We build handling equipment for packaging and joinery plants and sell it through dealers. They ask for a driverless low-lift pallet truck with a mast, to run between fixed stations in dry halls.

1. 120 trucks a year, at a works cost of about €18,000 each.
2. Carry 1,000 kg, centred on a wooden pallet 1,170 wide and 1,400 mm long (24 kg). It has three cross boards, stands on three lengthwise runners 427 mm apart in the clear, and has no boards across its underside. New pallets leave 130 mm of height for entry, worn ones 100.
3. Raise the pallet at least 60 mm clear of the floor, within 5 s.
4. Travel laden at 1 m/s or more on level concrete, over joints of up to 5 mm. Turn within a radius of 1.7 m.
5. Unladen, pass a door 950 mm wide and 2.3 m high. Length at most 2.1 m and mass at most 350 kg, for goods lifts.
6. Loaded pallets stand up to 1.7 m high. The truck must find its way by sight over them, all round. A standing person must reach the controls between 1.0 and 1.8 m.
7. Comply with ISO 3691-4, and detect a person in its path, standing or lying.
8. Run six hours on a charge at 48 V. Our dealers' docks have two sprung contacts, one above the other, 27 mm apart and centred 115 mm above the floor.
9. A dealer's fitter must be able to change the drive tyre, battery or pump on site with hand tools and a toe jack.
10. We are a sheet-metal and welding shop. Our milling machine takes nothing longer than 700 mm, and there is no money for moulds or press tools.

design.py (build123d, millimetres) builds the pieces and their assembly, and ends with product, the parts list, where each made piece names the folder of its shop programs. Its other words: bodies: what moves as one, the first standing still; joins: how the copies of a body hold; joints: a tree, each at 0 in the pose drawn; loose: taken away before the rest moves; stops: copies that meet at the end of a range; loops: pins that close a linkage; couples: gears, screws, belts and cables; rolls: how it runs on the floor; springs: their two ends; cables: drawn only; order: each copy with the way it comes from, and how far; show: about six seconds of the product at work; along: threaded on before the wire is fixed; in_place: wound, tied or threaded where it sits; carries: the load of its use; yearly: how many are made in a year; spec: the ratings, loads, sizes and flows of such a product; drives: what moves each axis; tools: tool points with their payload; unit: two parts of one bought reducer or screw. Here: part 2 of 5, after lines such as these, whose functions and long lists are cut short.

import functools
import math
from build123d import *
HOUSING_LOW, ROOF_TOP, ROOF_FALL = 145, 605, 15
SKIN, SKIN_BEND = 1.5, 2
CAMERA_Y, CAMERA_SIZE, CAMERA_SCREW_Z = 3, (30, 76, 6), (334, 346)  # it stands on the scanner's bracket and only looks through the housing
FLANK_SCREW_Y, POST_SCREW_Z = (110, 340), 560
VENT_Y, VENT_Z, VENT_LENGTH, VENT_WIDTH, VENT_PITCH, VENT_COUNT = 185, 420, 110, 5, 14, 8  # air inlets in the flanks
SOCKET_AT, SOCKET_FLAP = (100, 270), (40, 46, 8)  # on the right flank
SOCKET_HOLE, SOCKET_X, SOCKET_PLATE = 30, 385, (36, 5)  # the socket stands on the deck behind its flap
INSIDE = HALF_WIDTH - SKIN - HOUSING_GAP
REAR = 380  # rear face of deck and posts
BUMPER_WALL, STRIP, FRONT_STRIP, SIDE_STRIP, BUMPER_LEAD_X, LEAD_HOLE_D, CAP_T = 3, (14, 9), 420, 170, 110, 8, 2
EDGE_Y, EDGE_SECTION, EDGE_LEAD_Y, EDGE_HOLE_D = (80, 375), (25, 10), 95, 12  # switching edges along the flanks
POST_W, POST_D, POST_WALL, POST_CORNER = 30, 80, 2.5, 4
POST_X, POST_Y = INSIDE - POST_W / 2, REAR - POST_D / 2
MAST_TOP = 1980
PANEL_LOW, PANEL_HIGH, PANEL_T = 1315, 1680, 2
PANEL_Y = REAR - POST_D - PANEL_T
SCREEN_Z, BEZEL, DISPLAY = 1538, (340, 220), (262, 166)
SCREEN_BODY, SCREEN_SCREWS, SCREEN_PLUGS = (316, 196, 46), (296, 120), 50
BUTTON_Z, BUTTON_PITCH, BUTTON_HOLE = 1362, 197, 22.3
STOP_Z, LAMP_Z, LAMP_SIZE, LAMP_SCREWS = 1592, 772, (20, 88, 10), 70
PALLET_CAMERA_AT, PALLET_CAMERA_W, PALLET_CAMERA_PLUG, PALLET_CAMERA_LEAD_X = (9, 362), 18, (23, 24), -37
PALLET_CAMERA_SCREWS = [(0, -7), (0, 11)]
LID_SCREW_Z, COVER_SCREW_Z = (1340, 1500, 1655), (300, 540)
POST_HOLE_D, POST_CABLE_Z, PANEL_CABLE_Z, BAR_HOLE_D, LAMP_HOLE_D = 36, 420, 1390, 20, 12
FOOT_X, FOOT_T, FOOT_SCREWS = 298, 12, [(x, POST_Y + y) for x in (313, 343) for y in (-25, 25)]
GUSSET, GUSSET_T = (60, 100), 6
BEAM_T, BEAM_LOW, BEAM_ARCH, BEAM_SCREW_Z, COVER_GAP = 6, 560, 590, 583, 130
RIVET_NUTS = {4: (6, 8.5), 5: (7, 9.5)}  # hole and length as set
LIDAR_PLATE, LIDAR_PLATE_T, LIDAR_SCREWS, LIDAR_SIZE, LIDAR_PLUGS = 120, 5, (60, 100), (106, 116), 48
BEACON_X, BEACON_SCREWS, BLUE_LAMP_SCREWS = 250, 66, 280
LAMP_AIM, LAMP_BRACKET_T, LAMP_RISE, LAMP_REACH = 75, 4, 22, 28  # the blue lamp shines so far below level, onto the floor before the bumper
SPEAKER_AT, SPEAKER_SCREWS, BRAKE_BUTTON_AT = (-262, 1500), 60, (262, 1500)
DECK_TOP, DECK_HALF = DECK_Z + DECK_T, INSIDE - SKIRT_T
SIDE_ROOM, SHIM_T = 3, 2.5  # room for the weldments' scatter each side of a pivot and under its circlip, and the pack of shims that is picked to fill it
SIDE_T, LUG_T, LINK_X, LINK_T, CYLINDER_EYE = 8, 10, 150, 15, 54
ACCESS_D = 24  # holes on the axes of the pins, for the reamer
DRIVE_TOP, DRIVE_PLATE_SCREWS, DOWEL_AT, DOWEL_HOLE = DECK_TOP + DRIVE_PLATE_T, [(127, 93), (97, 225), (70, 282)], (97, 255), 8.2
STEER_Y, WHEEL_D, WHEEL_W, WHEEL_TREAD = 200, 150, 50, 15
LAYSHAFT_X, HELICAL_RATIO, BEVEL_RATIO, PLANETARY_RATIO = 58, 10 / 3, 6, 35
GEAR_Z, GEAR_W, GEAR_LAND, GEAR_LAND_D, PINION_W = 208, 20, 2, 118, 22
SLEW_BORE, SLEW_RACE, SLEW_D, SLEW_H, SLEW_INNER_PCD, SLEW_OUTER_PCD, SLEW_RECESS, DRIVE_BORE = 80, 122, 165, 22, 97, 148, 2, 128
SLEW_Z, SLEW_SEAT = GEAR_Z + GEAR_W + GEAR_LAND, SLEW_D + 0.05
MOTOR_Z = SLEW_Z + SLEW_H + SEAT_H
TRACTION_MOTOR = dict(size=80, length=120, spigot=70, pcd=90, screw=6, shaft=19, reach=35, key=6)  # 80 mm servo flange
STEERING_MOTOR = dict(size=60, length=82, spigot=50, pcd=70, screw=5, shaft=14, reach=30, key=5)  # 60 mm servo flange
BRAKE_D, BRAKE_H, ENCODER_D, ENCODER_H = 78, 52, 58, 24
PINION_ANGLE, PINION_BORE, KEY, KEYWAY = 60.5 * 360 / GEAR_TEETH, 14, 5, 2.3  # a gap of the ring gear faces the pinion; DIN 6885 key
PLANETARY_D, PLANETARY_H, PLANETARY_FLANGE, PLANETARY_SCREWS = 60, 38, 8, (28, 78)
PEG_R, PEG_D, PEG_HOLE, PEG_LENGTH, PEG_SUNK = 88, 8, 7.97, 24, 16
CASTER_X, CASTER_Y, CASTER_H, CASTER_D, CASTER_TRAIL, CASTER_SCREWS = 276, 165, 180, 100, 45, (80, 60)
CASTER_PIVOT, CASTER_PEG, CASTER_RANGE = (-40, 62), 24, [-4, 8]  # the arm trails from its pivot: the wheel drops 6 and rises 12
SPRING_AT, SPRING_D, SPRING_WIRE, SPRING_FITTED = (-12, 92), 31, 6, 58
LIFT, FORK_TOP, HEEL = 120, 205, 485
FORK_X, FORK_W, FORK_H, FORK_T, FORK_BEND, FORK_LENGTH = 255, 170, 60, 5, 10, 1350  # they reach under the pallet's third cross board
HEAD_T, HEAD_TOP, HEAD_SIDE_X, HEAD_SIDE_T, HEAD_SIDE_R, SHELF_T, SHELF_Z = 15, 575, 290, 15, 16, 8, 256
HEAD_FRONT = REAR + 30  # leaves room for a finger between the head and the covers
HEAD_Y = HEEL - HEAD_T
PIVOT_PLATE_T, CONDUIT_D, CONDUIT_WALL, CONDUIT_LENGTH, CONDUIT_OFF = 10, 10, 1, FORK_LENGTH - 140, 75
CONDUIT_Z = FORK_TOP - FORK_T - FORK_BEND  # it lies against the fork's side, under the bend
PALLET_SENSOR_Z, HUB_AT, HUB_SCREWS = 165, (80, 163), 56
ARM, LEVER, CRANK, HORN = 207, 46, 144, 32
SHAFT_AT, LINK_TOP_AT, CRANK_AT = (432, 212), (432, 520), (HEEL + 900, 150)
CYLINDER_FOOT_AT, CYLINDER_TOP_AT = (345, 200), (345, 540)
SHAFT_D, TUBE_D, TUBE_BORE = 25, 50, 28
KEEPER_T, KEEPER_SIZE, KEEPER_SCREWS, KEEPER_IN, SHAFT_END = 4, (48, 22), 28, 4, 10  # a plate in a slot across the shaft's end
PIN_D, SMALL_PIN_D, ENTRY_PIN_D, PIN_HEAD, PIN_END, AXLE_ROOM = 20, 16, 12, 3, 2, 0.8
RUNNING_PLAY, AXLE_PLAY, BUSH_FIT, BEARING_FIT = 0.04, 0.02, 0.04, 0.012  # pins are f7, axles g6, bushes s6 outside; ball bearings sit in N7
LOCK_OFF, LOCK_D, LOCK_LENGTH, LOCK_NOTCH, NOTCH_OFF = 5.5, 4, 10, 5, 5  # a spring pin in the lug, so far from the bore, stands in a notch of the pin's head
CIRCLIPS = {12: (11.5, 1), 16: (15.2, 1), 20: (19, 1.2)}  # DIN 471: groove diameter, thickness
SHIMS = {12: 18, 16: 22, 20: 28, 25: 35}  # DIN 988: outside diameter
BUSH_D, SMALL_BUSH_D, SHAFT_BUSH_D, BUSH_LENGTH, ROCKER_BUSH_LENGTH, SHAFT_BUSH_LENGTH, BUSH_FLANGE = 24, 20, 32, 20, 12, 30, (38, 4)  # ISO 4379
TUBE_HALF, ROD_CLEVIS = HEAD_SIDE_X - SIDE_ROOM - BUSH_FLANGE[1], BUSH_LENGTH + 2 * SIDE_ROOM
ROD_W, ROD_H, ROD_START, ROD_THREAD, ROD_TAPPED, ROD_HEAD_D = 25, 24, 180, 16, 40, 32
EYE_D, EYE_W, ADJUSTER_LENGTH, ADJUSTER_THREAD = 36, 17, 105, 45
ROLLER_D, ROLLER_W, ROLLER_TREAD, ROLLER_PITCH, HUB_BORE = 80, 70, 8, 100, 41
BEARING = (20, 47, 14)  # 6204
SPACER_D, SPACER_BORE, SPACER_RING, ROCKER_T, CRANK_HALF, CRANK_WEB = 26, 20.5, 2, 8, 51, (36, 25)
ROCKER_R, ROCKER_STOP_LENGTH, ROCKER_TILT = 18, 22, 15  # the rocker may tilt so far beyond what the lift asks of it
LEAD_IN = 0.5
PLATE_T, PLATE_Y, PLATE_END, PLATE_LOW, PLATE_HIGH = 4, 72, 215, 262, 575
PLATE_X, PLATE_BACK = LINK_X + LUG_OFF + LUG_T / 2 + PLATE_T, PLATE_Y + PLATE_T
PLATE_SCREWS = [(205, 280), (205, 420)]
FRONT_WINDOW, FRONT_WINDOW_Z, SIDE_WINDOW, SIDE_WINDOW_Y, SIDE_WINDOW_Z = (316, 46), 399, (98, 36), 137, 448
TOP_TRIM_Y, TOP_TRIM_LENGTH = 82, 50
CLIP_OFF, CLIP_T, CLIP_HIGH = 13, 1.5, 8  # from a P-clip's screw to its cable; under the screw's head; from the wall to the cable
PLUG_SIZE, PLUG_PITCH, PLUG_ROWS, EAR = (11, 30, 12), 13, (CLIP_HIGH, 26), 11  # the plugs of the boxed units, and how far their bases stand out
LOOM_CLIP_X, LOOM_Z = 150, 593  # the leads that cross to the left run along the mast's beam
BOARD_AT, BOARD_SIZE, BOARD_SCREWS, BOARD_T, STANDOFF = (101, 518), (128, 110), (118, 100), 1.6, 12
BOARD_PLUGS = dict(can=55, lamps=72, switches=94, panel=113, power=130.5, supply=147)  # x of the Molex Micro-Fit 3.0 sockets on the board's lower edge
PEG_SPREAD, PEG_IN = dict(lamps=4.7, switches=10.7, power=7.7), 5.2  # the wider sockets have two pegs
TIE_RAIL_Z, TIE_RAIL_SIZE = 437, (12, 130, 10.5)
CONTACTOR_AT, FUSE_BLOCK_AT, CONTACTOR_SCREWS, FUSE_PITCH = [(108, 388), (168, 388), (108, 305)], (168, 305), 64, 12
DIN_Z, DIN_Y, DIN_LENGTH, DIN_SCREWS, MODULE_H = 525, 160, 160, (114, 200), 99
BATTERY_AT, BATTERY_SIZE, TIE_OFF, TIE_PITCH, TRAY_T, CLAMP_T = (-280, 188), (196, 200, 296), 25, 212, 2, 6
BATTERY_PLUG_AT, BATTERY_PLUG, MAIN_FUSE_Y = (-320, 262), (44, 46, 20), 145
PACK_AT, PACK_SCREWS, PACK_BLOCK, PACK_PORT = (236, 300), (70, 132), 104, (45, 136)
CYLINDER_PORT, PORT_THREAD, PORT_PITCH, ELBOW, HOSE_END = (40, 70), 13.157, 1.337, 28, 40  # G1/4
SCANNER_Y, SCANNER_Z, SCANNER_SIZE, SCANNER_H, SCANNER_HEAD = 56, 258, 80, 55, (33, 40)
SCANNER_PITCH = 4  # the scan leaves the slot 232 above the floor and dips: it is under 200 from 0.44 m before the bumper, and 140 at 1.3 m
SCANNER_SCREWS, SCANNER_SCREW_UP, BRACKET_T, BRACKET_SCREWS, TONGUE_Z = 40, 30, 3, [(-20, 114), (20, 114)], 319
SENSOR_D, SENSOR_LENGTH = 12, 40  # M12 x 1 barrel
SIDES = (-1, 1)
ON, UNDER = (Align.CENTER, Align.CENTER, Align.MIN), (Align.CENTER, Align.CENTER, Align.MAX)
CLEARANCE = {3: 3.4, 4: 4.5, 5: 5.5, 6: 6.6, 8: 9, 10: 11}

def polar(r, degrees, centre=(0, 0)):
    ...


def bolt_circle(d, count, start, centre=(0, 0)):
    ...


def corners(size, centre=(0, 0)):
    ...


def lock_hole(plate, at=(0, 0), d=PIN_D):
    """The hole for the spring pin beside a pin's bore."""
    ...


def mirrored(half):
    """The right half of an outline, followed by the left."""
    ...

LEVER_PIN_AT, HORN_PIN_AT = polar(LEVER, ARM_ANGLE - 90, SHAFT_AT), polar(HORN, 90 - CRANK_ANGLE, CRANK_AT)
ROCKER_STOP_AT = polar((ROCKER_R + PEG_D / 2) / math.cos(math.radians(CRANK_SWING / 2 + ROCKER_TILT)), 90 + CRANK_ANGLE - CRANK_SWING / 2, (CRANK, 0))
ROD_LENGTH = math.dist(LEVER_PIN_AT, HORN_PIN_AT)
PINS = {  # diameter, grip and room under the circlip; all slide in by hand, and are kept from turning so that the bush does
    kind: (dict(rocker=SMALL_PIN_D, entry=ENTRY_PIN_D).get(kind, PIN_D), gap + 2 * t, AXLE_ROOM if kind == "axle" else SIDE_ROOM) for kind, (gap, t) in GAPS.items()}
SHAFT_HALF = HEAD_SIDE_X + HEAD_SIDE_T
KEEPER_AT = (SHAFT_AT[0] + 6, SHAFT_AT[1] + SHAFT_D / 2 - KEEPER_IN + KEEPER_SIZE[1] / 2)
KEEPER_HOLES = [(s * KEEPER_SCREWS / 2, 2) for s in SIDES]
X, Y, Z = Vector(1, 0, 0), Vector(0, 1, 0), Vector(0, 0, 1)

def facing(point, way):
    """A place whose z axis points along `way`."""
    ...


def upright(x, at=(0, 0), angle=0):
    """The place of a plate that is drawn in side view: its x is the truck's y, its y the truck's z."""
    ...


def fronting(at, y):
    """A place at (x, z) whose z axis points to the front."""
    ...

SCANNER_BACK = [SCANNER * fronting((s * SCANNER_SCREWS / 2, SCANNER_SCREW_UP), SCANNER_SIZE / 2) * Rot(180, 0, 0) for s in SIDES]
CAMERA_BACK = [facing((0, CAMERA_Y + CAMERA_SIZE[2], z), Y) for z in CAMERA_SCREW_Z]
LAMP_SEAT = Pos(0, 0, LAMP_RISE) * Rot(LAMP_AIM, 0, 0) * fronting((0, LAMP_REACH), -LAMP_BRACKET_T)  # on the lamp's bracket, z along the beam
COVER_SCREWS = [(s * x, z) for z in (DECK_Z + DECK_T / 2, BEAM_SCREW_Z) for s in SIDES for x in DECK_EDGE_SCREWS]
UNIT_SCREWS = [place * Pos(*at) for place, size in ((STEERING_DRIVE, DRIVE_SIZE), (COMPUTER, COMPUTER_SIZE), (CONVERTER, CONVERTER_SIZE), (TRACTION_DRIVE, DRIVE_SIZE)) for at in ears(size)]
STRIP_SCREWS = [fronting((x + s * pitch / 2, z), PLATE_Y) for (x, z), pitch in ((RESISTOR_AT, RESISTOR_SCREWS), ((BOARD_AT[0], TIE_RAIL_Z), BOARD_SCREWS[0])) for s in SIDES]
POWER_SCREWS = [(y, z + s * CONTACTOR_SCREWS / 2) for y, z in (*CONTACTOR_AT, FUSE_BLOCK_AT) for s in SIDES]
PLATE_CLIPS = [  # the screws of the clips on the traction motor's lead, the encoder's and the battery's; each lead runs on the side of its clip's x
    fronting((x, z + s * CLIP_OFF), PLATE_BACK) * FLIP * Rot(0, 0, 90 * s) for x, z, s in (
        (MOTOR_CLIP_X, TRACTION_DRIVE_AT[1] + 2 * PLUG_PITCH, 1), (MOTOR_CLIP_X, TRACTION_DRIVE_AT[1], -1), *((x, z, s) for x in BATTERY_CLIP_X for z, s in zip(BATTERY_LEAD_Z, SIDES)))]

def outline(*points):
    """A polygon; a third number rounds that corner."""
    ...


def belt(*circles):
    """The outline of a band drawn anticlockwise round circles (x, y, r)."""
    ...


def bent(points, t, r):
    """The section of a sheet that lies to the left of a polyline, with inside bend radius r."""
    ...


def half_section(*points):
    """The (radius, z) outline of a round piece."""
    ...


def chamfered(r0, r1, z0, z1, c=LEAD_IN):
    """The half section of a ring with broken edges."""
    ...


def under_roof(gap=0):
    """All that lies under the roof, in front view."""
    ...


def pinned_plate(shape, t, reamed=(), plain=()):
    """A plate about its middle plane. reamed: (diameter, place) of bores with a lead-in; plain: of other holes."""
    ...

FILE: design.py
def make_head_plate():
    low, edge, notch = FORK_TOP - FORK_H, FORK_X + FORK_W / 2, LEVER_PIN_AT[1] + 14
    with BuildPart() as plate:
        with BuildSketch():
            add(outline(*mirrored([(FORK_X - 12, low), (FORK_X - 12, notch, 8), (FORK_X + 12, notch, 8), (FORK_X + 12, low), (edge + 6, low, 4), (edge + 6, 260, 40), (SHAFT_HALF + 6, HEAD_TOP, 6)])))
        extrude(amount=HEAD_T)
        for d, places in (
            (CONDUIT_D - 2 * CONDUIT_WALL, [(s * (FORK_X - CONDUIT_OFF), CONDUIT_Z) for s in SIDES]), (SENSOR_D, [(0, PALLET_SENSOR_Z)]),
            (16, COVER_SCREWS[:4]),  # for the key that turns the covers' lower screws
            (4, [(HUB_AT[0] + s * HUB_SCREWS / 2, HUB_AT[1]) for s in SIDES]),
        ):
            with Locations(*places):
                Hole(d / 2)
    return plate.part


def make_head_side():
    """The reamer's hole for the link lugs lies near the truck's centre of mass, and also takes a lifting shackle."""
    y, z = SHAFT_AT
    under = z - 27  # the rod's pin draws out below
    shape = outline((HEAD_Y, z - 62), (HEAD_Y, HEAD_TOP), (HEAD_FRONT, HEAD_TOP, 4), (HEAD_FRONT, z + 34, 10), (y - 25, z + 19, 22), (y - 25, under, 22), (HEAD_Y - 7, under, HEAD_SIDE_R), (HEAD_Y - 7, z - 62, 3))
    return pinned_plate(shape, HEAD_SIDE_T, [(SHAFT_D, SHAFT_AT)], [(ACCESS_D, LINK_TOP_AT), *((6, (KEEPER_AT[0] + u, KEEPER_AT[1] + v)) for u, v in KEEPER_HOLES)])


def make_shaft_keeper():
    return pinned_plate(RectangleRounded(*KEEPER_SIZE, 3), KEEPER_T, plain=[(CLEARANCE[6], at) for at in KEEPER_HOLES])


def make_head_shelf():
    return pinned_plate(outline(*mirrored([(HEAD_SIDE_X, HEAD_FRONT), (HEAD_SIDE_X, HEAD_Y)])), SHELF_T)


def make_head_rib():
    y, z = CYLINDER_TOP_AT
    top = HEAD_TOP - SHELF_T
    shape = outline((HEAD_Y, SHELF_Z + SHELF_T), (HEAD_Y, top), (HEAD_FRONT, top), (y - 25, z + 22, 22), (y - 25, z - 18, 20), (HEAD_FRONT, z - 150, 60), (HEAD_FRONT, SHELF_Z + SHELF_T))
    return pinned_plate(shape, LUG_T, [(PIN_D, CYLINDER_TOP_AT)], [lock_hole("rib", CYLINDER_TOP_AT)])


def make_link_lug():
    z = LINK_TOP_AT[1]
    return pinned_plate(belt((*LINK_TOP_AT, 20), (HEAD_Y, z - 32, 0), (HEAD_Y, z + 32, 0)), LUG_T, [(PIN_D, LINK_TOP_AT)], [lock_hole("link_lug", LINK_TOP_AT)])


# Lift linkage and load rollers


def make_lever_tube():
    r, seat, c = TUBE_D / 2, SHAFT_BUSH_D / 2, LEAD_IN
    end = [(TUBE_BORE / 2, TUBE_HALF - SHAFT_BUSH_LENGTH), (seat, TUBE_HALF - SHAFT_BUSH_LENGTH), (seat, TUBE_HALF - c), (seat + c, TUBE_HALF), (r, TUBE_HALF)]
    with BuildPart() as tube:
        revolve(half_section(*end, *((x, -z) for x, z in reversed(end))), Axis.Z)
    return tube.part


def make_lift_arm():
    return pinned_plate(belt((0, 0, 33), (-ARM, 0, 22)), LINK_T, [(BUSH_D, (-ARM, 0))], [(TUBE_D + 0.2, (0, 0))])


def make_rod_lever():
    return pinned_plate(belt((0, 0, 31), (0, -LEVER, 18)), LUG_T, [(PIN_D, (0, -LEVER))], [(TUBE_D + 0.2, (0, 0)), lock_hole("lever", (0, -LEVER))])


def make_upper_link():
    return pinned_plate(belt((0, 0, 20), (-ARM, 0, 20)), LINK_T, [(BUSH_D, (0, 0)), (BUSH_D, (-ARM, 0))])


def make_push_rod():
    """From the lever's pin along +x; the far end is relieved to clear the crank pin, and cradles the rod head."""
    h = ROD_H / 2
    with BuildPart() as rod:
        with BuildSketch():
            add(outline((ROD_START, -h), (ROD_LENGTH - 100, -h, 40), (ROD_LENGTH - 55, -7, 40), (ROD_LENGTH - 13, -7), (ROD_LENGTH - 13, h), (ROD_START, h)))
            with Locations((ROD_LENGTH, 0)):
                Circle(ROD_HEAD_D / 2, mode=Mode.SUBTRACT)
        extrude(amount=ROD_W / 2, both=True)
        with Locations(facing((ROD_START, 0, 0), -X)):
            Hole(ROD_THREAD / 2, ROD_TAPPED)
    return rod.part


def make_rod_head():
    half = CRANK_HALF - SIDE_ROOM - 1
    with BuildPart() as head:
        revolve(chamfered(BUSH_D / 2, ROD_HEAD_D / 2, -half, half), Axis.Z)
    return head.part


def make_rod_adjuster():
    """An eye bolt along +z, its bore along y."""
    r = ROD_THREAD / 2
    with BuildPart() as eye:
        Sphere(EYE_D / 2)
        revolve(half_section((0, 0), (r, 0), (r, ADJUSTER_LENGTH - 1.5), (r - 1.5, ADJUSTER_LENGTH), (0, ADJUSTER_LENGTH)), Axis.Z)
        Box(2 * EYE_D, EYE_W, 3 * ADJUSTER_LENGTH, mode=Mode.INTERSECT)
        with Locations(facing((0, 0, 0), Y)):
            Hole(BUSH_D / 2)
    return eye.part


def make_crank_plate():
    shape = belt((0, 0, 20), (CRANK, 0, 18), (*ROCKER_STOP_AT, 10), (0, HORN, 16))
    return pinned_plate(shape, LUG_T, [(BUSH_D, (0, 0)), (SMALL_PIN_D, (CRANK, 0)), (PIN_D, (0, HORN)), (PEG_HOLE, ROCKER_STOP_AT)], [lock_hole("horn", (0, HORN)), lock_hole("rocker", (CRANK, 0), SMALL_PIN_D)])


def make_crank_web():
    with BuildPart() as web:
        Box(LUG_T, CRANK_WEB[1], 2 * CRANK_HALF)
    return web.part


def make_rocker_plate():
    ends = [(s * ROLLER_PITCH / 2, 0) for s in SIDES]
    return pinned_plate(belt(*((*at, ROCKER_R) for at in ends)), ROCKER_T, [(SMALL_BUSH_D, (0, 0)), *((PIN_D, at) for at in ends)], [(LOCK_D, at) for at in two(ROLLER_PITCH - PIN_D - 2 * LOCK_OFF)])


def make_roller_hub():
    """The core of a bought roller, on which its polyurethane is cast."""
    half, seat, c = ROLLER_W / 2, (BEARING[1] - BEARING_FIT) / 2, LEAD_IN
    end = [(HUB_BORE / 2, half - BEARING[2]), (seat, half - BEARING[2]), (seat, half - c), (seat + c, half), (ROLLER_D / 2 - ROLLER_TREAD, half)]
    with BuildPart() as hub:
        revolve(half_section(*end, *((r, -z) for r, z in reversed(end))), Axis.Z)
    return hub.part


def make_roller_tyre():
    r, half = ROLLER_D / 2, ROLLER_W / 2
    with BuildPart() as tyre:
        revolve(half_section((r - ROLLER_TREAD, -half), (r - 0.35, 1 - half, 3), (r, 0), (r - 0.35, half - 1, 3), (r - ROLLER_TREAD, half)), Axis.Z)  # crowned
    return tyre.part


def spacer(length):
    with BuildPart() as sleeve:
        Cylinder(SPACER_D / 2, length)
        Hole(SPACER_BORE / 2)
    return sleeve.part


def make_bearing_sleeve():
    return spacer(ROLLER_W - 2 * BEARING[2])


def make_spacer_ring():
    return spacer(SPACER_RING)


def pin_line(kind):
    """(radius, z) along a headed pin, from its tip to under its head at z = 0, with the DIN 471 groove."""
    d, grip, room = PINS[kind]
    r, groove, wide = (d - (AXLE_PLAY if kind == "axle" else RUNNING_PLAY)) / 2, CIRCLIPS[d][0] / 2, CIRCLIPS[d][1] + 0.1
    near = -grip - room
    tip = near - wide - PIN_END
    return [(r - LEAD_IN, tip), (r, tip + LEAD_IN), (r, near - wide), (groove, near - wide), (groove, near), (r, near), (r, 0)]


def head_radius(kind):
    return PINS[kind][0] / 2 + LOCK_OFF + 0.5


def headed_pin(kind):
    line, head = pin_line(kind), head_radius(kind)
    with BuildPart() as pin:
        revolve(half_section((0, line[0][1]), *line, (head, 0), (head, PIN_HEAD), (0, PIN_HEAD)), Axis.Z)
        with BuildSketch():
            with Locations((PINS[kind][0] / 2 + NOTCH_OFF + LOCK_NOTCH / 2, 0)):
                SlotCenterToCenter(LOCK_NOTCH, LOCK_NOTCH)
        extrude(amount=PIN_HEAD, mode=Mode.SUBTRACT)
    return pin.part


def make_link_pin():
    return headed_pin("link")


def make_lever_pin():
    return headed_pin("lever")


def make_cylinder_pin():
    return headed_pin("cylinder")


def make_crank_pin():
    return headed_pin("crank")


def make_horn_pin():
    return headed_pin("horn")


def make_rocker_pin():
    return headed_pin("rocker")


def make_roller_axle():
    return headed_pin("axle")


def make_entry_pin():
    return headed_pin("entry")


def make_lever_shaft():
    """About its middle; the keeper lies in the slot."""
    r, end = (SHAFT_D - RUNNING_PLAY) / 2, SHAFT_HALF + SHAFT_END
    with BuildPart() as shaft:
        revolve(half_section((0, -SHAFT_HALF), (r - LEAD_IN, -SHAFT_HALF), (r, LEAD_IN - SHAFT_HALF), (r, end - LEAD_IN), (r - LEAD_IN, end), (0, end)), Axis.Z)
        with Locations((0, SHAFT_D / 2 - KEEPER_IN - 0.1, SHAFT_HALF + KEEPER_T / 2)):
            Box(SHAFT_D, SHAFT_D, KEEPER_T + 0.4, align=(Align.CENTER, Align.MIN, Align.CENTER), mode=Mode.SUBTRACT)
    return shaft.part


# Mast and panel


def tube_section():
    with BuildSketch() as sketch:
        RectangleRounded(POST_W, POST_D, POST_CORNER)
        RectangleRounded(POST_W - 2 * POST_WALL, POST_D - 2 * POST_WALL, POST_CORNER - POST_WALL, mode=Mode.SUBTRACT)
    return sketch.sketch


def post(side):
    """About its own axis, at the truck's heights; its top is mitred toward the middle."""
    half = POST_W / 2
    with BuildPart() as tube:
        extrude(Plane.XY.offset(DECK_TOP + FOOT_T) * tube_section(), MAST_TOP, dir=Z)
        split(bisect_by=Plane(origin=(0, 0, MAST_TOP - half), z_dir=(-side, 0, 1)), keep=Keep.BOTTOM)
        inner, outer = (lambda z: facing((-side * half, 0, z), X * -side)), (lambda z: facing((side * half, 0, z), X * side))
        for d, places in ((BUTTON_HOLE, [outer(STOP_Z)]), (POST_HOLE_D, [inner(STOP_Z), inner(PANEL_CABLE_Z), inner(POST_CABLE_Z)]), (8, [inner(LAMP_Z)])):
            with Locations(*places):
                Hole(d / 2, 5)
        for d, places in ((4, [inner(LAMP_Z + s * LAMP_SCREWS / 2) for s in SIDES]), (5, [outer(POST_SCREW_Z), *(facing((0, POST_D / 2, z), Y) for z in LID_SCREW_Z + COVER_SCREW_Z)])):
            with Locations(*places):
                CounterSinkHole(RIVET_NUTS[d][0] / 2, RIVET_NUTS[d][0] / 2 + LEAD_IN, 5, 90)
    return tube.part


def make_left_post():
    return post(-1)


def make_right_post():
    return post(1)


def make_top_bar():
    half = POST_W / 2
    with BuildPart() as bar:
        extrude(Plane.YZ * Rot(0, 0, 90) * tube_section(), INSIDE, both=True)
        for s in SIDES:
            split(bisect_by=Plane(origin=(s * POST_X, 0, 0), z_dir=(-s, 0, 1)), keep=Keep.TOP)
        for d, places in ((BAR_HOLE_D, [facing((x, POST_D / 2, 0), Y) for x, _ in two(LIDAR_PLUGS)]), (LAMP_HOLE_D, [*((s * BEACON_X, 0, half) for s in SIDES), facing((0, -POST_D / 2, 0), -Y)])):
            with Locations(*places):
                Hole(d / 2, 5)
        with Locations(*((a * BEACON_X + b * BEACON_SCREWS / 2, 0, half) for a in SIDES for b in SIDES), *(facing((s * BLUE_LAMP_SCREWS / 2, -POST_D / 2, 0), -Y) for s in SIDES)):
            CounterSinkHole(RIVET_NUTS[4][0] / 2, RIVET_NUTS[4][0] / 2 + LEAD_IN, 5, 90)
    return bar.part


def make_mast_beam():
    """Ties the posts, bears the roof's rear edge and takes the covers' upper screws; arched a finger's height over the head's ribs."""
    half, arch = INSIDE - POST_W, COVER_GAP / 2
    with BuildSketch() as shape:
        add(outline(*mirrored([(arch + 4, BEAM_ARCH, 12), (arch + 24, BEAM_LOW, 12), (half, BEAM_LOW), (half, ROOF_TOP)])))
        add(under_roof(1), mode=Mode.INTERSECT)
    return pinned_plate(shape.sketch, BEAM_T, plain=[*((5, at) for at in COVER_SCREWS[4:]), *((3, (s * LOOM_CLIP_X, LOOM_Z - CLIP_OFF)) for s in SIDES)])


def make_mast_foot():
    shape = outline((FOOT_X, -POST_D / 2, 6), (INSIDE, -POST_D / 2), (INSIDE, POST_D / 2), (FOOT_X, POST_D / 2, 6))
    return pinned_plate(shape, FOOT_T, plain=[(12, (POST_X, 0)), *((CLEARANCE[10], (x, y - POST_Y)) for x, y in FOOT_SCREWS)])


def make_mast_gusset():
    return pinned_plate(outline((6, 0), (GUSSET[0], 0), (GUSSET[0], 10), (10, GUSSET[1]), (0, GUSSET[1]), (0, 6)), GUSSET_T)


def make_lidar_plate():
    shape = outline(*mirrored([(LIDAR_PLATE / 2, s * LIDAR_PLATE / 2, 12) for s in SIDES]))
    return pinned_plate(shape, LIDAR_PLATE_T, plain=[(CLEARANCE[5], at) for at in corners(LIDAR_SCREWS)])


def make_lamp_bracket():
    """Screwed to the top bar's front face at y = 0; the lamp hangs under its arm."""
    corner = (0, LAMP_RISE)
    with BuildPart() as bracket:
        extrude(Plane.YZ * bent([(0, -10), corner, polar(LAMP_REACH + 10, 90 + LAMP_AIM, corner)], LAMP_BRACKET_T, LAMP_BRACKET_T), 10, both=True)
        with Locations(fronting((0, 0), 0)):
            Hole(CLEARANCE[4] / 2, LAMP_BRACKET_T)
        with Locations(LAMP_SEAT):
            Hole(4 / 2, LAMP_BRACKET_T + 1)
    return bracket.part


def make_panel_box():
    """The face covers both posts; its top and bottom fold back between them."""
    with BuildPart() as box:
        section = bent([(REAR, PANEL_HIGH), (PANEL_Y, PANEL_HIGH), (PANEL_Y, PANEL_LOW), (REAR, PANEL_LOW)], PANEL_T, PANEL_T)
        extrude(Plane.YZ * section, INSIDE - POST_W - 0.5, both=True)
        with BuildSketch(fronting((0, (PANEL_LOW + PANEL_HIGH) / 2), PANEL_Y)):
            Rectangle(2 * INSIDE, PANEL_HIGH - PANEL_LOW - 5 * PANEL_T)
        extrude(amount=-PANEL_T)
        with BuildSketch(fronting((0, SCREEN_Z), PANEL_Y)):
            RectangleRounded(SCREEN_BODY[0] + 1, SCREEN_BODY[1] + 1, 3)
        extrude(amount=-PANEL_T, mode=Mode.SUBTRACT)
        with Locations(*(fronting((k * BUTTON_PITCH, BUTTON_Z), PANEL_Y) for k in (-1, 0, 1))):
            Hole(BUTTON_HOLE / 2, 5)
        with Locations((PALLET_CAMERA_LEAD_X, PALLET_CAMERA_AT[1], PANEL_HIGH)):
            Hole(LAMP_HOLE_D / 2, 5)
        with Locations((*PALLET_CAMERA_AT, PANEL_HIGH)), Locations(*PALLET_CAMERA_SCREWS):
            Hole(CLEARANCE[4] / 2, 5)
    return box.part


def make_panel_lid():
    with BuildPart() as lid:
        with BuildSketch():
            with Locations((0, (PANEL_LOW + PANEL_HIGH) / 2)):
                RectangleRounded(2 * INSIDE - 6, PANEL_HIGH - PANEL_LOW, 4)
            with Locations(*((s * POST_X, z) for s in SIDES for z in LID_SCREW_Z)):
                Circle(CLEARANCE[5] / 2, mode=Mode.SUBTRACT)
            with Locations(*corners((SPEAKER_SCREWS, SPEAKER_SCREWS), SPEAKER_AT)):
                Circle(CLEARANCE[4] / 2, mode=Mode.SUBTRACT)
            with Locations(BRAKE_BUTTON_AT):
                Circle(BUTTON_HOLE / 2, mode=Mode.SUBTRACT)
            with Locations(SPEAKER_AT), GridLocations(0, 9, 1, 5):
                SlotOverall(44, 4, mode=Mode.SUBTRACT)
            with Locations((0, SCREEN_Z)), GridLocations(22, 0, 9, 1):  # the touchscreen's heat leaves here
                SlotOverall(90, VENT_WIDTH, rotation=90, mode=Mode.SUBTRACT)
        extrude(amount=SKIN)
    return lid.part


def make_screen_clamp():
    """Screwed to the screen's back at z = 0, its leg presses on the panel."""
    reach = SCREEN_BODY[0] / 2 - SCREEN_SCREWS[0] / 2 + 8
    with BuildPart() as clamp:
        extrude(Plane.XZ * bent([(reach, PANEL_T - SCREEN_BODY[2]), (reach, PANEL_T), (-10, PANEL_T)], PANEL_T, PANEL_T), SCREEN_SCREWS[1] / 2 + 15, both=True)
        with GridLocations(0, SCREEN_SCREWS[1], 1, 2):
            Hole(CLEARANCE[4] / 2)
    return clamp.part


# Carriers of the electrics


def make_electrical_plate():
    with BuildPart() as plate:
        section = bent([(-PLATE_X, PLATE_END), (-PLATE_X, PLATE_Y), (PLATE_X, PLATE_Y), (PLATE_X, PLATE_END)], PLATE_T, PLATE_T)
        extrude(Plane.XY.offset(PLATE_LOW) * section, PLATE_HIGH - PLATE_LOW, dir=Z)
        with BuildSketch(fronting((0, 0), PLATE_Y)):
            with Locations((0, PLATE_LOW)):  # over the scanner and its bracket
                RectangleRounded(92, 132, 6)
            with Locations((-82, PLATE_LOW)):  # over the steering gearbox's flange
                RectangleRounded(52, 24, 6)
            with Locations((0, FRONT_WINDOW_Z)):
                SlotOverall(*FRONT_WINDOW)
        extrude(amount=-PLATE_T, mode=Mode.SUBTRACT)
        with BuildSketch(upright(PLATE_X)):
            with Locations((SIDE_WINDOW_Y, SIDE_WINDOW_Z)):
                SlotOverall(*SIDE_WINDOW)
        extrude(amount=-PLATE_T, mode=Mode.SUBTRACT)
        for d, places in (
            (4, [*UNIT_SCREWS, *STRIP_SCREWS, *(upright(PLATE_X, at) for at in (*POWER_SCREWS, *((y, DIN_Z) for y in DIN_SCREWS)))]), (3, PLATE_CLIPS),
            (4.2, [fronting(at, PLATE_Y) for at in corners(BOARD_SCREWS, BOARD_AT)]), (CLEARANCE[6], [upright(s * PLATE_X, at) for s in SIDES for at in PLATE_SCREWS]),
        ):
            with Locations(*places):
                Hole(d / 2, PLATE_T + 1)
    return plate.part


def make_io_board():
    with BuildPart() as board:
        with BuildSketch():
            Rectangle(*BOARD_SIZE)
            with Locations(*corners(BOARD_SCREWS)):
                Circle(3.2 / 2, mode=Mode.SUBTRACT)
            for name, x in BOARD_PLUGS.items():
                with Locations((x - BOARD_AT[0], PEG_IN - BOARD_SIZE[1] / 2)), GridLocations(PEG_SPREAD.get(name, 0), 0, 1 + (name in PEG_SPREAD), 1):
                    Circle(3 / 2, mode=Mode.SUBTRACT)
        extrude(amount=BOARD_T)
    return board.part


def make_scanner_bracket():
    """Its foot lies on the drive plate and its leg leans with the scanner; a tongue reaches forward between the scanner's plugs and turns up for the camera."""
    pitch, tab = math.radians(SCANNER_PITCH), CAMERA_Y + CAMERA_SIZE[2]
    back = lambda z: (SCANNER_Y + SCANNER_SIZE / 2 / math.cos(pitch) - (z - SCANNER_Z) * math.tan(pitch), z)
    foot = [back(DRIVE_TOP), (BRACKET_SCREWS[0][1] + 10, DRIVE_TOP)]
    with BuildPart() as bracket:
        extrude(Plane.YZ * bent([back(TONGUE_Z - 12), *foot], BRACKET_T, BRACKET_T), 32, both=True)
        extrude(Plane.YZ * bent([(tab, CAMERA_SCREW_Z[1] + 7), (tab, TONGUE_Z), back(TONGUE_Z), *foot], BRACKET_T, BRACKET_T), 10, both=True)
        with BuildSketch(Plane.XY.offset(DRIVE_TOP)):  # slots, to set the camera behind its hole
            with Locations(*BRACKET_SCREWS):
                SlotOverall(8.5, CLEARANCE[5], rotation=90)
        extrude(amount=BRACKET_T, mode=Mode.SUBTRACT)
        with BuildSketch(*SCANNER_BACK):  # slots, to level the scan from side to side
            SlotOverall(9, CLEARANCE[4], rotation=90)
        extrude(amount=BRACKET_T, mode=Mode.SUBTRACT)
        with Locations(*CAMERA_BACK):
            Hole(CLEARANCE[3] / 2, BRACKET_T + 1)
    return bracket.part


def make_socket_plate():
    """About the socket's axis; its lower edge is welded to the deck."""
    half, t = SOCKET_PLATE[0] / 2, SOCKET_PLATE[1]
    return pinned_plate(outline(*mirrored([(half, DECK_TOP - SOCKET_AT[1]), (half, half, 10)])), t, plain=[(BUTTON_HOLE, (0, 0))])

def make_battery_tray():
    half = BATTERY_SIZE[0] / 2 + TRAY_T + 2.5
    with BuildPart() as tray:
        extrude(Plane.XZ * bent([(-half, 18), (-half, 0), (half, 0), (half, 18)], TRAY_T, TRAY_T), BATTERY_SIZE[1] / 2, both=True)
        with BuildSketch():
            with Locations((TIE_OFF, 0)):
                RectangleRounded(50, TIE_PITCH + 32, 6)
        extrude(amount=TRAY_T)
        with Locations((TIE_OFF, 0)), GridLocations(0, TIE_PITCH, 1, 2):
            Hole(CLEARANCE[10] / 2)
    return tray.part


def make_battery_clamp():
    """Also carries the main fuse."""
    holes = [(4, (0, MAIN_FUSE_Y - BATTERY_AT[1] + s * CONTACTOR_SCREWS / 2)) for s in SIDES] + [(CLEARANCE[10], (0, s * TIE_PITCH / 2)) for s in SIDES]
    return pinned_plate(belt(*((0, s * TIE_PITCH / 2, 20) for s in SIDES)), CLAMP_T, plain=holes)


# Standard parts


@functools.cache
def cap_screw(d, length):
    """ISO 4762."""
    with BuildPart() as screw:
        Cylinder({3: 5.5, 4: 7, 5: 8.5, 6: 10, 8: 13, 10: 16}[d] / 2, d, align=ON)
        Cylinder(d / 2, length, align=UNDER)
        with BuildSketch(Plane.XY.offset(d)):
            RegularPolygon(0.4 * d, 6, major_radius=False)
        extrude(amount=-0.55 * d, mode=Mode.SUBTRACT)
    return screw.part


@functools.cache
def button_screw(d, length):
    """ISO 7380."""
    r, h = 0.95 * d, 0.55 * d
    with BuildPart() as screw:
        revolve(half_section((0, -length), (d / 2, -length), (d / 2, 0), (r, 0), (r, 0.15 * h), (0.75 * r, 0.7 * h), (0.42 * r, h), (0, h)), Axis.Z)
        with BuildSketch(Plane.XY.offset(h)):
            RegularPolygon(0.3 * d, 6, major_radius=False)
        extrude(amount=-0.7 * h, mode=Mode.SUBTRACT)
    return screw.part


@functools.cache
def nut(d, flats, height):
    with BuildPart() as hexagon:
        with BuildSketch():
            RegularPolygon(flats / 2, 6, major_radius=False)
            Circle(d / 2, mode=Mode.SUBTRACT)
        extrude(amount=height)
    return hexagon.part


def make_tie_nut():
    """ISO 7040."""
    with BuildPart() as locking:
        add(nut(10, 16, 8.4))
        Cylinder(15 / 2, 11.4, align=ON)
        Hole(10 / 2)
    return locking.part


def rivet_nut(d):
    """Its small head lies flush at z = 0."""
    r, length = RIVET_NUTS[d][0] / 2, RIVET_NUTS[d][1]
    with BuildPart() as insert:
        revolve(half_section((d / 2, -length), (r, -length), (r, -LEAD_IN), (r + LEAD_IN, 0), (d / 2 + 0.3, 0), (d / 2 + 0.3, -4), (d / 2, -4)), Axis.Z)
    return insert.part


@functools.cache
def ring(bore, d, height):
    """A washer, bush, bearing ring, seal or standoff, or with no bore a dowel or a sensor's barrel."""
    with BuildPart() as part:
        Cylinder(d / 2, height, align=ON)
        if bore:
            Hole(bore / 2)
    return part.part


def shim(d):
    return ring(d + 0.1, SHIMS[d], SHIM_T)


@functools.cache
def circlip(d):
    """DIN 471."""
    groove, t = CIRCLIPS[d]
    with BuildPart() as clip:
        with BuildSketch():
            Circle(groove / 2 + 2.4)
            with Locations((groove / 2 + 1.6, 0)):
                RectangleRounded(5, 9, 1.5)
                Rectangle(8, 1.5, mode=Mode.SUBTRACT)
            Circle(groove / 2, mode=Mode.SUBTRACT)
        extrude(amount=t)
    return clip.part


@functools.cache
def snap_bushing(d, wall):
    """Guards the edge of a cable hole: its lip lies on z = 0, its barb catches behind the wall."""
    r = d / 2
    with BuildPart() as bushing:
        revolve(half_section((r - 1.3, 1.5), (r - 1.3, -wall - 3), (r - 0.5, -wall - 3), (r + 0.4, -wall), (r - 0.1, -wall), (r - 0.1, 0), (r + 1.5, 0), (r + 1.5, 1.5)), Axis.Z)
    return bushing.part


def edge_trim(length, width):
    """Lines a window of the electrical plate: its lip lies on z = 0, its barb catches behind the plate."""
    with BuildPart() as trim:
        for over, z, height in ((6, 0, 1.5), (-0.2, -PLATE_T, PLATE_T), (0.8, -PLATE_T - 1.5, 1.5)):
            with BuildSketch(Plane.XY.offset(z)):
                SlotOverall(length + over, width + over)
                SlotOverall(length - 3, width - 3, mode=Mode.SUBTRACT)
            extrude(amount=height)
    return trim.part


def top_trim():
    """Grips the electrical plate's top edge under the battery's leads: along +y, the edge at z = 0."""
    half = PLATE_T / 2
    with BuildPart() as trim:
        with BuildSketch(Plane.XZ):
            add(outline(*mirrored([(half + 1.5, 1.5, 1.5), (half + 1.5, -8), (half - 0.1, -8), (half - 0.1, 0)])))
        extrude(amount=TOP_TRIM_LENGTH, dir=Y)
    return trim.part


def p_clip(d):
    """Grips a cable that runs along y, beside its screw."""
    with BuildPart() as clip:
        with BuildSketch(Plane.XZ):
            add(outline((-5, 0), (CLIP_OFF + 1, 0), (CLIP_OFF + 1, CLIP_HIGH), (CLIP_OFF - 2, CLIP_HIGH), (CLIP_OFF - 2, CLIP_T), (-5, CLIP_T)))
            with Locations((CLIP_OFF, CLIP_HIGH)):
                Circle(d / 2 + CLIP_T)
                Circle(d / 2, mode=Mode.SUBTRACT)
        extrude(amount=5, both=True)
        Hole(CLEARANCE[3] / 2)
    return clip.part


def make_tie_rail():
    """The board's leads lie across it, each tied through a tunnel."""
    with BuildPart() as rail:
        add(strip_unit(TIE_RAIL_SIZE, BOARD_SCREWS[0]))
        with Locations((0, 0, 3)), GridLocations(0, 8, 1, 13):
            Box(TIE_RAIL_SIZE[0], 5, 3, align=ON, mode=Mode.SUBTRACT)
    return rail.part


def contact_strip(length):
    with BuildPart() as strip:
        Box(length, *STRIP, align=ON)
        fillet(strip.edges().filter_by(Axis.X).group_by(Axis.Z)[-1], 3)
    return strip.part


def make_flank_edge():
    """Along y, its back on z = 0; the lead leaves from a recess over the skirt's bushing."""
    half, out = EDGE_SECTION[0] / 2, EDGE_SECTION[1]
    with BuildPart() as edge:
        extrude(Plane.XZ.offset(EDGE_LEAD_Y - EDGE_Y[0]) * outline(*mirrored([(half, 0), (half, out, 7)])), EDGE_Y[1] - EDGE_Y[0], dir=Y)
        Hole(EDGE_HOLE_D / 2 + 1, 4)
    return edge.part


def make_conduit_grommet():
    r = CONDUIT_D / 2
    with BuildPart() as grommet:
        revolve(half_section((2.1, -8), (r - CONDUIT_WALL - 0.5, -8), (r - CONDUIT_WALL, -7), (r - CONDUIT_WALL, 0), (r - 0.2, 0), (r - 0.2, 3, 1), (2.1, 3)), Axis.Z)
    return grommet.part


def make_tie_rod():
    with BuildPart() as rod:
        Cylinder(10 / 2, 330, align=UNDER)
    return rod.part


def make_shaft_bush():
    bore, r, (flange, t) = SHAFT_D / 2, (SHAFT_BUSH_D + BUSH_FIT) / 2, BUSH_FLANGE
    with BuildPart() as bush:
        revolve(half_section((bore, t - SHAFT_BUSH_LENGTH), (r, t - SHAFT_BUSH_LENGTH), (r, 0), (flange / 2, 0), (flange / 2, t), (bore, t)), Axis.Z)
    return bush.part


def make_pinion_key():
    with BuildPart() as key:
        Box(KEY, KEY, 16, align=(Align.MIN, Align.CENTER, Align.MIN))
    return key.part


# Bought drive units


def motor_stator(size, length, spigot, pcd, screw, shaft, **_):
    """Servo motor's case and windings: flange face at z = 0, with plugs for power and encoder on +y."""
    with BuildPart() as case:
        with BuildSketch():
            RectangleRounded(size, size, 5)
        extrude(amount=length)
        with BuildSketch(Plane.XY.offset(10)):
            with Locations(*bolt_circle(pcd + 14, 4, 45)):
                RectangleRounded(2 * screw + 11, 2 * screw + 11, screw)
        extrude(amount=length, mode=Mode.SUBTRACT)
        Cylinder((spigot - RUNNING_PLAY) / 2, 3, align=UNDER)
        with Locations((0, size / 2 + 8, length - 26)):
            Box(36, 18, 26, align=ON)
            with GridLocations(18, 0, 2, 1):
                Cylinder(7.5, 26 + PLUG_SIZE[1], align=ON)
        with Locations((0, 0, 16)):
            Cylinder(0.26 * size, length - 32, align=ON, mode=Mode.SUBTRACT)
        Hole(shaft / 2 + 0.1)
        with Locations(*bolt_circle(pcd, 4, 45)):
            Hole(CLEARANCE[screw] / 2)
    return case.part


def motor_rotor(tail, size, length, shaft, reach, key, **_):
    with BuildPart() as rotor:
        with Locations((0, 0, -reach)):
            Cylinder(shaft / 2, reach + length + tail, align=ON)
            with Locations((shaft / 2, 0, 2)):
                Box(key - 1, key, reach - 12, align=ON)
        with Locations((0, 0, 16.2)):
            Cylinder(0.26 * size - 0.5, length - 32.4, align=ON)
    return rotor.part


def encoder_cap(shaft):
    r = ENCODER_D / 2
    with BuildPart() as cap:
        revolve(half_section((shaft / 2 + 1, 0), (r, 0), (r, ENCODER_H, 4), (0, ENCODER_H), (0, 12), (shaft / 2 + 1, 12)), Axis.Z)
    return cap.part


def make_brake():
    r = BRAKE_D / 2
    with BuildPart() as brake:
        revolve(half_section((10, 0), (r, 0), (r, 8), (r - 3, 8), (r - 3, 14), (r, 14), (r, BRAKE_H, 2), (10, BRAKE_H)), Axis.Z)
    return brake.part


def keyed_hub(line, bore, key, top, deep):
    """A round gearbox input with a keyed bore for the motor's shaft."""
    with BuildPart() as hub:
        revolve(half_section(*line), Axis.Z)
        with Locations((0, 0, top)):
            Hole(bore / 2, deep)
            Box(bore / 2 + key / 2, key, deep, align=(Align.MIN, Align.CENTER, Align.MAX), mode=Mode.SUBTRACT)
    return hub.part


def make_gearbox_case():
    """About the wheel's centre: bevel stage beside the wheel, helical stage over it."""
    top = GEAR_Z - WHEEL_D / 2
    with BuildPart() as case:
        extrude(Plane.YZ.offset(29) * belt((0, 0, 62), (36, 82, 0), (-36, 82, 0)), 55, dir=X)
        with Locations(upright(84)):
            Cone(36, 30, 12, align=ON)
        extrude(Plane.XY.offset(80) * belt((0, 0, 56), (LAYSHAFT_X, 0, 50)), 31, dir=Z)
        with Locations((0, 0, 111)):
            Cylinder(56, top - 111, align=ON)
            Cylinder((SLEW_BORE - RUNNING_PLAY) / 2, top - 111 + 32, align=ON)
        extrude(Plane.XY.offset(86) * belt((0, 0, 17), (LAYSHAFT_X, 0, 46)), 15, dir=Z, mode=Mode.SUBTRACT)
        with Locations((0, 0, 100)):
            Cylinder(16.1, 40.2, align=ON, mode=Mode.SUBTRACT)
            Cylinder(14.6, top - 60, align=ON, mode=Mode.SUBTRACT)
        with Locations((LAYSHAFT_X, 0, 50)):
            Cylinder(10.1, 40, align=ON, mode=Mode.SUBTRACT)
        for x, r, length in ((29, 20, 4), (33, 23.5, 58), (48, 57, 28)):
            with Locations(upright(x)):
                Cylinder(r, length, align=ON, mode=Mode.SUBTRACT)
        with Locations(*((*at, top) for at in bolt_circle(SLEW_INNER_PCD, 8, 22.5))):
            Hole(6 / 2, 16)
    return case.part


def make_gearbox_input():
    top = MOTOR_Z - 8 - WHEEL_D / 2
    return keyed_hub([(0, 86.2), (13.2, 86.2), (13.2, 101.2), (16, 101.2), (16, 140), (14.5, 140), (14.5, top), (0, top)], TRACTION_MOTOR["shaft"], TRACTION_MOTOR["key"], top, 28)


def make_layshaft():
    with BuildPart() as shaft:
        revolve(half_section((0, 40), (6.5, 40), (8.8, 54), (10, 56), (10, 86.2), (44.4, 86.2), (44.4, 100.8), (0, 100.8)), Axis.Z)
    return shaft.part


def make_gearbox_output():
    """Along z: pilot, wheel flange, shaft and crown wheel."""
    with BuildPart() as shaft:
        revolve(half_section((0, 4), (14.98, 4), (14.98, 12), (35, 12), (35, 25), (12.5, 25), (12.5, 48.2), (16, 48.2), (16, 68), (39, 68), (40, 65), (54, 67.3), (54, 75), (16, 75), (16, 75.8), (12.5, 75.8), (12.5, 90), (0, 90)), Axis.Z)
        with Locations(*((*at, 12) for at in bolt_circle(52, 6, 0))):
            Hole(8 / 2, 14)
    return shaft.part


def make_wheel_hub():
    r, half = WHEEL_D / 2 - WHEEL_TREAD, WHEEL_W / 2
    with BuildPart() as hub:
        revolve(half_section((15, 2), (r - 9, 2, 4), (r - 7, -half), (r, -half), (r, half), (r - 7, half), (r - 9, 12, 4), (15, 12)), Axis.Z)
        with Locations(*bolt_circle(52, 6, 0)):
            Hole(CLEARANCE[8] / 2)
    return hub.part


def make_wheel_tyre():
    r, half = WHEEL_D / 2, WHEEL_W / 2
    with BuildPart() as tyre:
        revolve(half_section((r - WHEEL_TREAD, -half), (r, 1 - half, 4), (r, half - 1, 4), (r - WHEEL_TREAD, half)), Axis.Z)
    return tyre.part


def slewing_ring(edge, race, pcd, hole):
    """One ring from its free edge to the raceway, ordered with eight holes."""
    with BuildPart() as part:
        revolve(half_section((edge, 0), (race, 0), (race, SLEW_H / 2 - 4), (race + 4, SLEW_H / 2), (race, SLEW_H / 2 + 4), (race, SLEW_H), (edge, SLEW_H)), Axis.Z)
        with Locations(*bolt_circle(pcd, 8, 22.5)):
            Hole(hole / 2)
    return part.part


def make_planetary_case():
    """Its flange lies on the drive plate at z = 0."""
    with BuildPart() as case:
        with Locations((0, 0, SLEW_Z + 4 - DRIVE_TOP)):
            Cylinder((PLANETARY_D - RUNNING_PLAY) / 2, DRIVE_TOP - SLEW_Z + PLANETARY_H - 10, align=ON)
        with BuildSketch():
            RectangleRounded(PLANETARY_D + 2, PLANETARY_SCREWS[1] + 18, 16)
        extrude(amount=PLANETARY_FLANGE)
        with BuildSketch(Plane.XY.offset(PLANETARY_H)):
            RectangleRounded(PLANETARY_D + 2, PLANETARY_D + 2, 5)
        extrude(amount=-14)
        revolve(half_section((0, -40), (10.1, -40), (10.1, -20), (24, -20), (24, 5), (12.1, 5), (12.1, 28.2), (11.1, 28.2), (11.1, PLANETARY_H - 4), (25, PLANETARY_H - 4), (25, PLANETARY_H), (0, PLANETARY_H)), Axis.Z, mode=Mode.SUBTRACT)
        with Locations(*corners(PLANETARY_SCREWS)):
            Hole(CLEARANCE[6] / 2)
        with Locations(*((*at, PLANETARY_H) for at in bolt_circle(STEERING_MOTOR["pcd"], 4, 45))):
            Hole(5 / 2, 13)
    return case.part


def make_planetary_input():
    top = PLANETARY_H - 5
    return keyed_hub([(0, 5.2), (12, 5.2), (12, 28), (11, 28), (11, top), (0, top)], STEERING_MOTOR["shaft"], STEERING_MOTOR["key"], top, 26)


def make_planetary_output():
    """The pinion's underside is z = 0."""
    r, flange = PINION_BORE / 2, DRIVE_TOP - GEAR_Z
    with BuildPart() as shaft:
        revolve(half_section((0, 1), (r, 1), (r, PINION_W), (10, PINION_W), (10, flange - 19.8), (23.5, flange - 19.8), (23.5, flange + 4.8), (0, flange + 4.8)), Axis.Z)
        with Locations((r - 3, 0, 3)):
            Box(KEY, KEY, 16, align=(Align.MIN, Align.CENTER, Align.MIN), mode=Mode.SUBTRACT)
        Hole(5 / 2, 14)
    return shaft.part


def make_caster_plate():
    with BuildPart() as plate:
        with BuildSketch():
            RectangleRounded(CASTER_SCREWS[0] + 20, CASTER_SCREWS[1] + 20, 8)
        extrude(amount=-5)
        revolve(half_section((0, -5), (34, -5), (34, -16, 3), (8, -16), (8, -22.2), (12, -22.2), (12, -25), (0, -25)), Axis.Z)
        with Locations(*corners(CASTER_SCREWS)):
            Hole(CLEARANCE[8] / 2)
    return plate.part


def make_caster_fork():
    """About the swivel axis, at the truck's heights: the crown seats the spring, the cheeks hold the arm's pivot and stop peg."""
    crown, peg = SPRING_AT[1] + SPRING_FITTED, polar(CASTER_PEG, 180, CASTER_PIVOT)
    with BuildPart() as fork:
        for x in (-27.5, 22.5):
            extrude(Plane.YZ.offset(x) * belt((*peg, 14), (*CASTER_PIVOT, 14), (30, crown, 0), (-36, crown, 0)), 5, dir=X)
        with Locations((0, 0, crown)):
            Box(55, 72, CASTER_H - 16.1 - crown, align=ON)
        with Locations((0, SPRING_AT[0], crown)):
            Cylinder(SPRING_D / 2 - SPRING_WIRE - 0.5, 6, align=UNDER)
        with Locations((0, 0, CASTER_H - 25.2)):
            Cylinder(12.2, 3.1, align=ON, mode=Mode.SUBTRACT)
            Cylinder(8.1, 10, align=ON, mode=Mode.SUBTRACT)
        for r, at in ((6, CASTER_PIVOT), (5, peg)):
            with Locations(upright(0, at)):
                Cylinder(r, 59)
    return fork.part


def make_caster_arm():
    """Swings the wheel up against the spring; the ends of the slots are its stops."""
    axle, (y, z) = (CASTER_TRAIL, CASTER_D / 2), SPRING_AT
    with BuildPart() as arm:
        with BuildSketch(Plane.YZ.offset(18), Plane.YZ.offset(-22)):
            add(belt((*polar(CASTER_PEG, 180, CASTER_PIVOT), 13), (*axle, 13), (y + 17, z, 0), (y - 17, z, 0)))
            with Locations(CASTER_PIVOT):
                Circle(6.05, mode=Mode.SUBTRACT)
            add(belt(*((*polar(CASTER_PEG, 180 - angle, CASTER_PIVOT), 5.05) for angle in CASTER_RANGE)), mode=Mode.SUBTRACT)
        extrude(amount=4)
        with Locations((0, y, z)):
            Box(44, 34, 6, align=UNDER)
            Cylinder(SPRING_D / 2 - SPRING_WIRE - 1.5, 6, align=ON)
        with Locations(upright(0, axle)):
            Cylinder(6, 44)
    return arm.part


def make_caster_wheel():
    r = CASTER_D / 2
    with BuildPart() as wheel:
        half = [(6.05, 17.8), (14, 17.8), (16, 8), (r - 14, 8), (r - 12, 16), (r, 15, 5)]
        revolve(half_section(*half, *((x, -z, *rest) for x, z, *rest in reversed(half))), Axis.Z)
    return wheel.part


def make_cylinder_barrel():
    """From the foot pin up along z; the ram's collar stops on the base and on the gland."""
    with BuildPart() as barrel:
        revolve(half_section((0, 14), (26, 14, 4), (26, 190, 2), (20.05, 190), (20.05, 160), (22.5, 160), (22.5, 26), (0, 26)), Axis.Z)
        with Locations(upright(0)):
            Cylinder(19, CYLINDER_EYE)
            Hole(PIN_D / 2)
        with Locations(upright(CYLINDER_PORT[0], (0, CYLINDER_PORT[1]))):
            Cylinder(10, 17, align=UNDER)
            Hole(PORT_THREAD / 2, 13)
    return barrel.part


def make_cylinder_ram():
    """From the top pin down along z."""
    collar = 160 - (CYLINDER_TOP_AT[1] - CYLINDER_FOOT_AT[1])
    with BuildPart() as ram:
        revolve(half_section((0, collar - 14), (22.4, collar - 14), (22.4, collar), (20, collar), (20, -24), (15, -19), (15, 0), (0, 0)), Axis.Z)
        with Locations(upright(0)):
            Cylinder(19, CYLINDER_EYE)
            Hole(PIN_D / 2)
    return ram.part


def make_burst_valve():
    """Screwed into the cylinder's port at z = 0; its swivel elbow points to +y."""
    with BuildPart() as valve:
        with BuildSketch():
            RegularPolygon(19 / 2, 6, major_radius=False)
        extrude(amount=ELBOW + 9)
        Cylinder(PORT_THREAD / 2, 11, align=UNDER)
        with Locations(facing((0, 0, ELBOW), Y)):
            Cylinder(PORT_THREAD / 2, 19, align=ON)
    return valve.part


def make_hose_end():
    """Union nut and crimped ferrule, from the seat at z = 0."""
    with BuildPart() as end:
        with BuildSketch(Plane.XY.offset(-8)):
            RegularPolygon(19 / 2, 6, major_radius=False)
        extrude(amount=14)
        with Locations((0, 0, 6)):
            Cylinder(8.5, HOSE_END - 14, align=ON)
        with Locations((0, 0, -8)):
            Hole(PORT_THREAD / 2, 8)
    return end.part


def make_power_pack():
    """Tank, valve block with lowering valve, pressure sensor, relief valve, flow control and G1/4 nipple, pump motor and its start contactor."""
    half, z = PACK_BLOCK / 2, PACK_PORT[1]
    with BuildPart() as pack:
        with BuildSketch():
            RectangleRounded(PACK_SCREWS[0] + 24, PACK_SCREWS[1] + 20, 8)
        extrude(amount=5)
        revolve(half_section((0, 5), (half, 5, 6), (half, z), (49, z), (49, 290, 8), (0, 290)), Axis.Z)
        with Locations((0, 0, z)):
            Box(PACK_BLOCK, PACK_BLOCK, 42)
        for r, length, y in ((18, 46, -10), (10, 40, -41)):
            with Locations(upright(half, (y, z))):
                Cylinder(r, length, align=ON)
        with Locations(fronting((0, z), -half)), GridLocations(24, 0, 2, 1):
            Cylinder(9, 16, align=ON)
        with Locations(facing((-half, *PACK_PORT), -X)):
            Cylinder(PORT_THREAD / 2, 12, align=ON)
        with Locations((64, 0, 215)):
            Box(36, 44, 56, align=ON)
        with Locations(*corners(PACK_SCREWS)):
            Hole(CLEARANCE[6] / 2)
    return pack.part


# Bought electrics


def make_battery():
    with BuildPart() as battery:
        Box(*BATTERY_SIZE, align=ON)
        fillet(battery.edges().filter_by(Axis.Z), 6)
        with Locations((BATTERY_PLUG_AT[0] - BATTERY_AT[0], BATTERY_PLUG_AT[1] - BATTERY_AT[1] + 2, BATTERY_SIZE[2])):  # shrouded socket, facing the front
            Box(BATTERY_PLUG[0] + 6, 40, BATTERY_PLUG[2] + 6, align=ON)
            with Locations((0, -2, 3)):
                Box(BATTERY_PLUG[0] + 0.2, 20, BATTERY_PLUG[2] + 0.2, align=(Align.CENTER, Align.MAX, Align.MIN), mode=Mode.SUBTRACT)
            with Locations((0, -10, BATTERY_PLUG[2])):  # window for the plug's catch
                Box(12, 4.2, 6, align=ON, mode=Mode.SUBTRACT)
        with Locations((76, 76, BATTERY_SIZE[2])):  # plug of the management board
            Box(20, 30, 18, align=ON)
    return battery.part


def make_battery_plug():
    with BuildPart() as plug:
        Box(*BATTERY_PLUG, align=(Align.CENTER, Align.MAX, Align.MIN))
        fillet(plug.edges().filter_by(Axis.Y), 2)
        extrude(Plane.YZ * outline((-10, BATTERY_PLUG[2]), (-6, BATTERY_PLUG[2]), (-9, BATTERY_PLUG[2] + 0.8)), 5, both=True)
    return plug.part
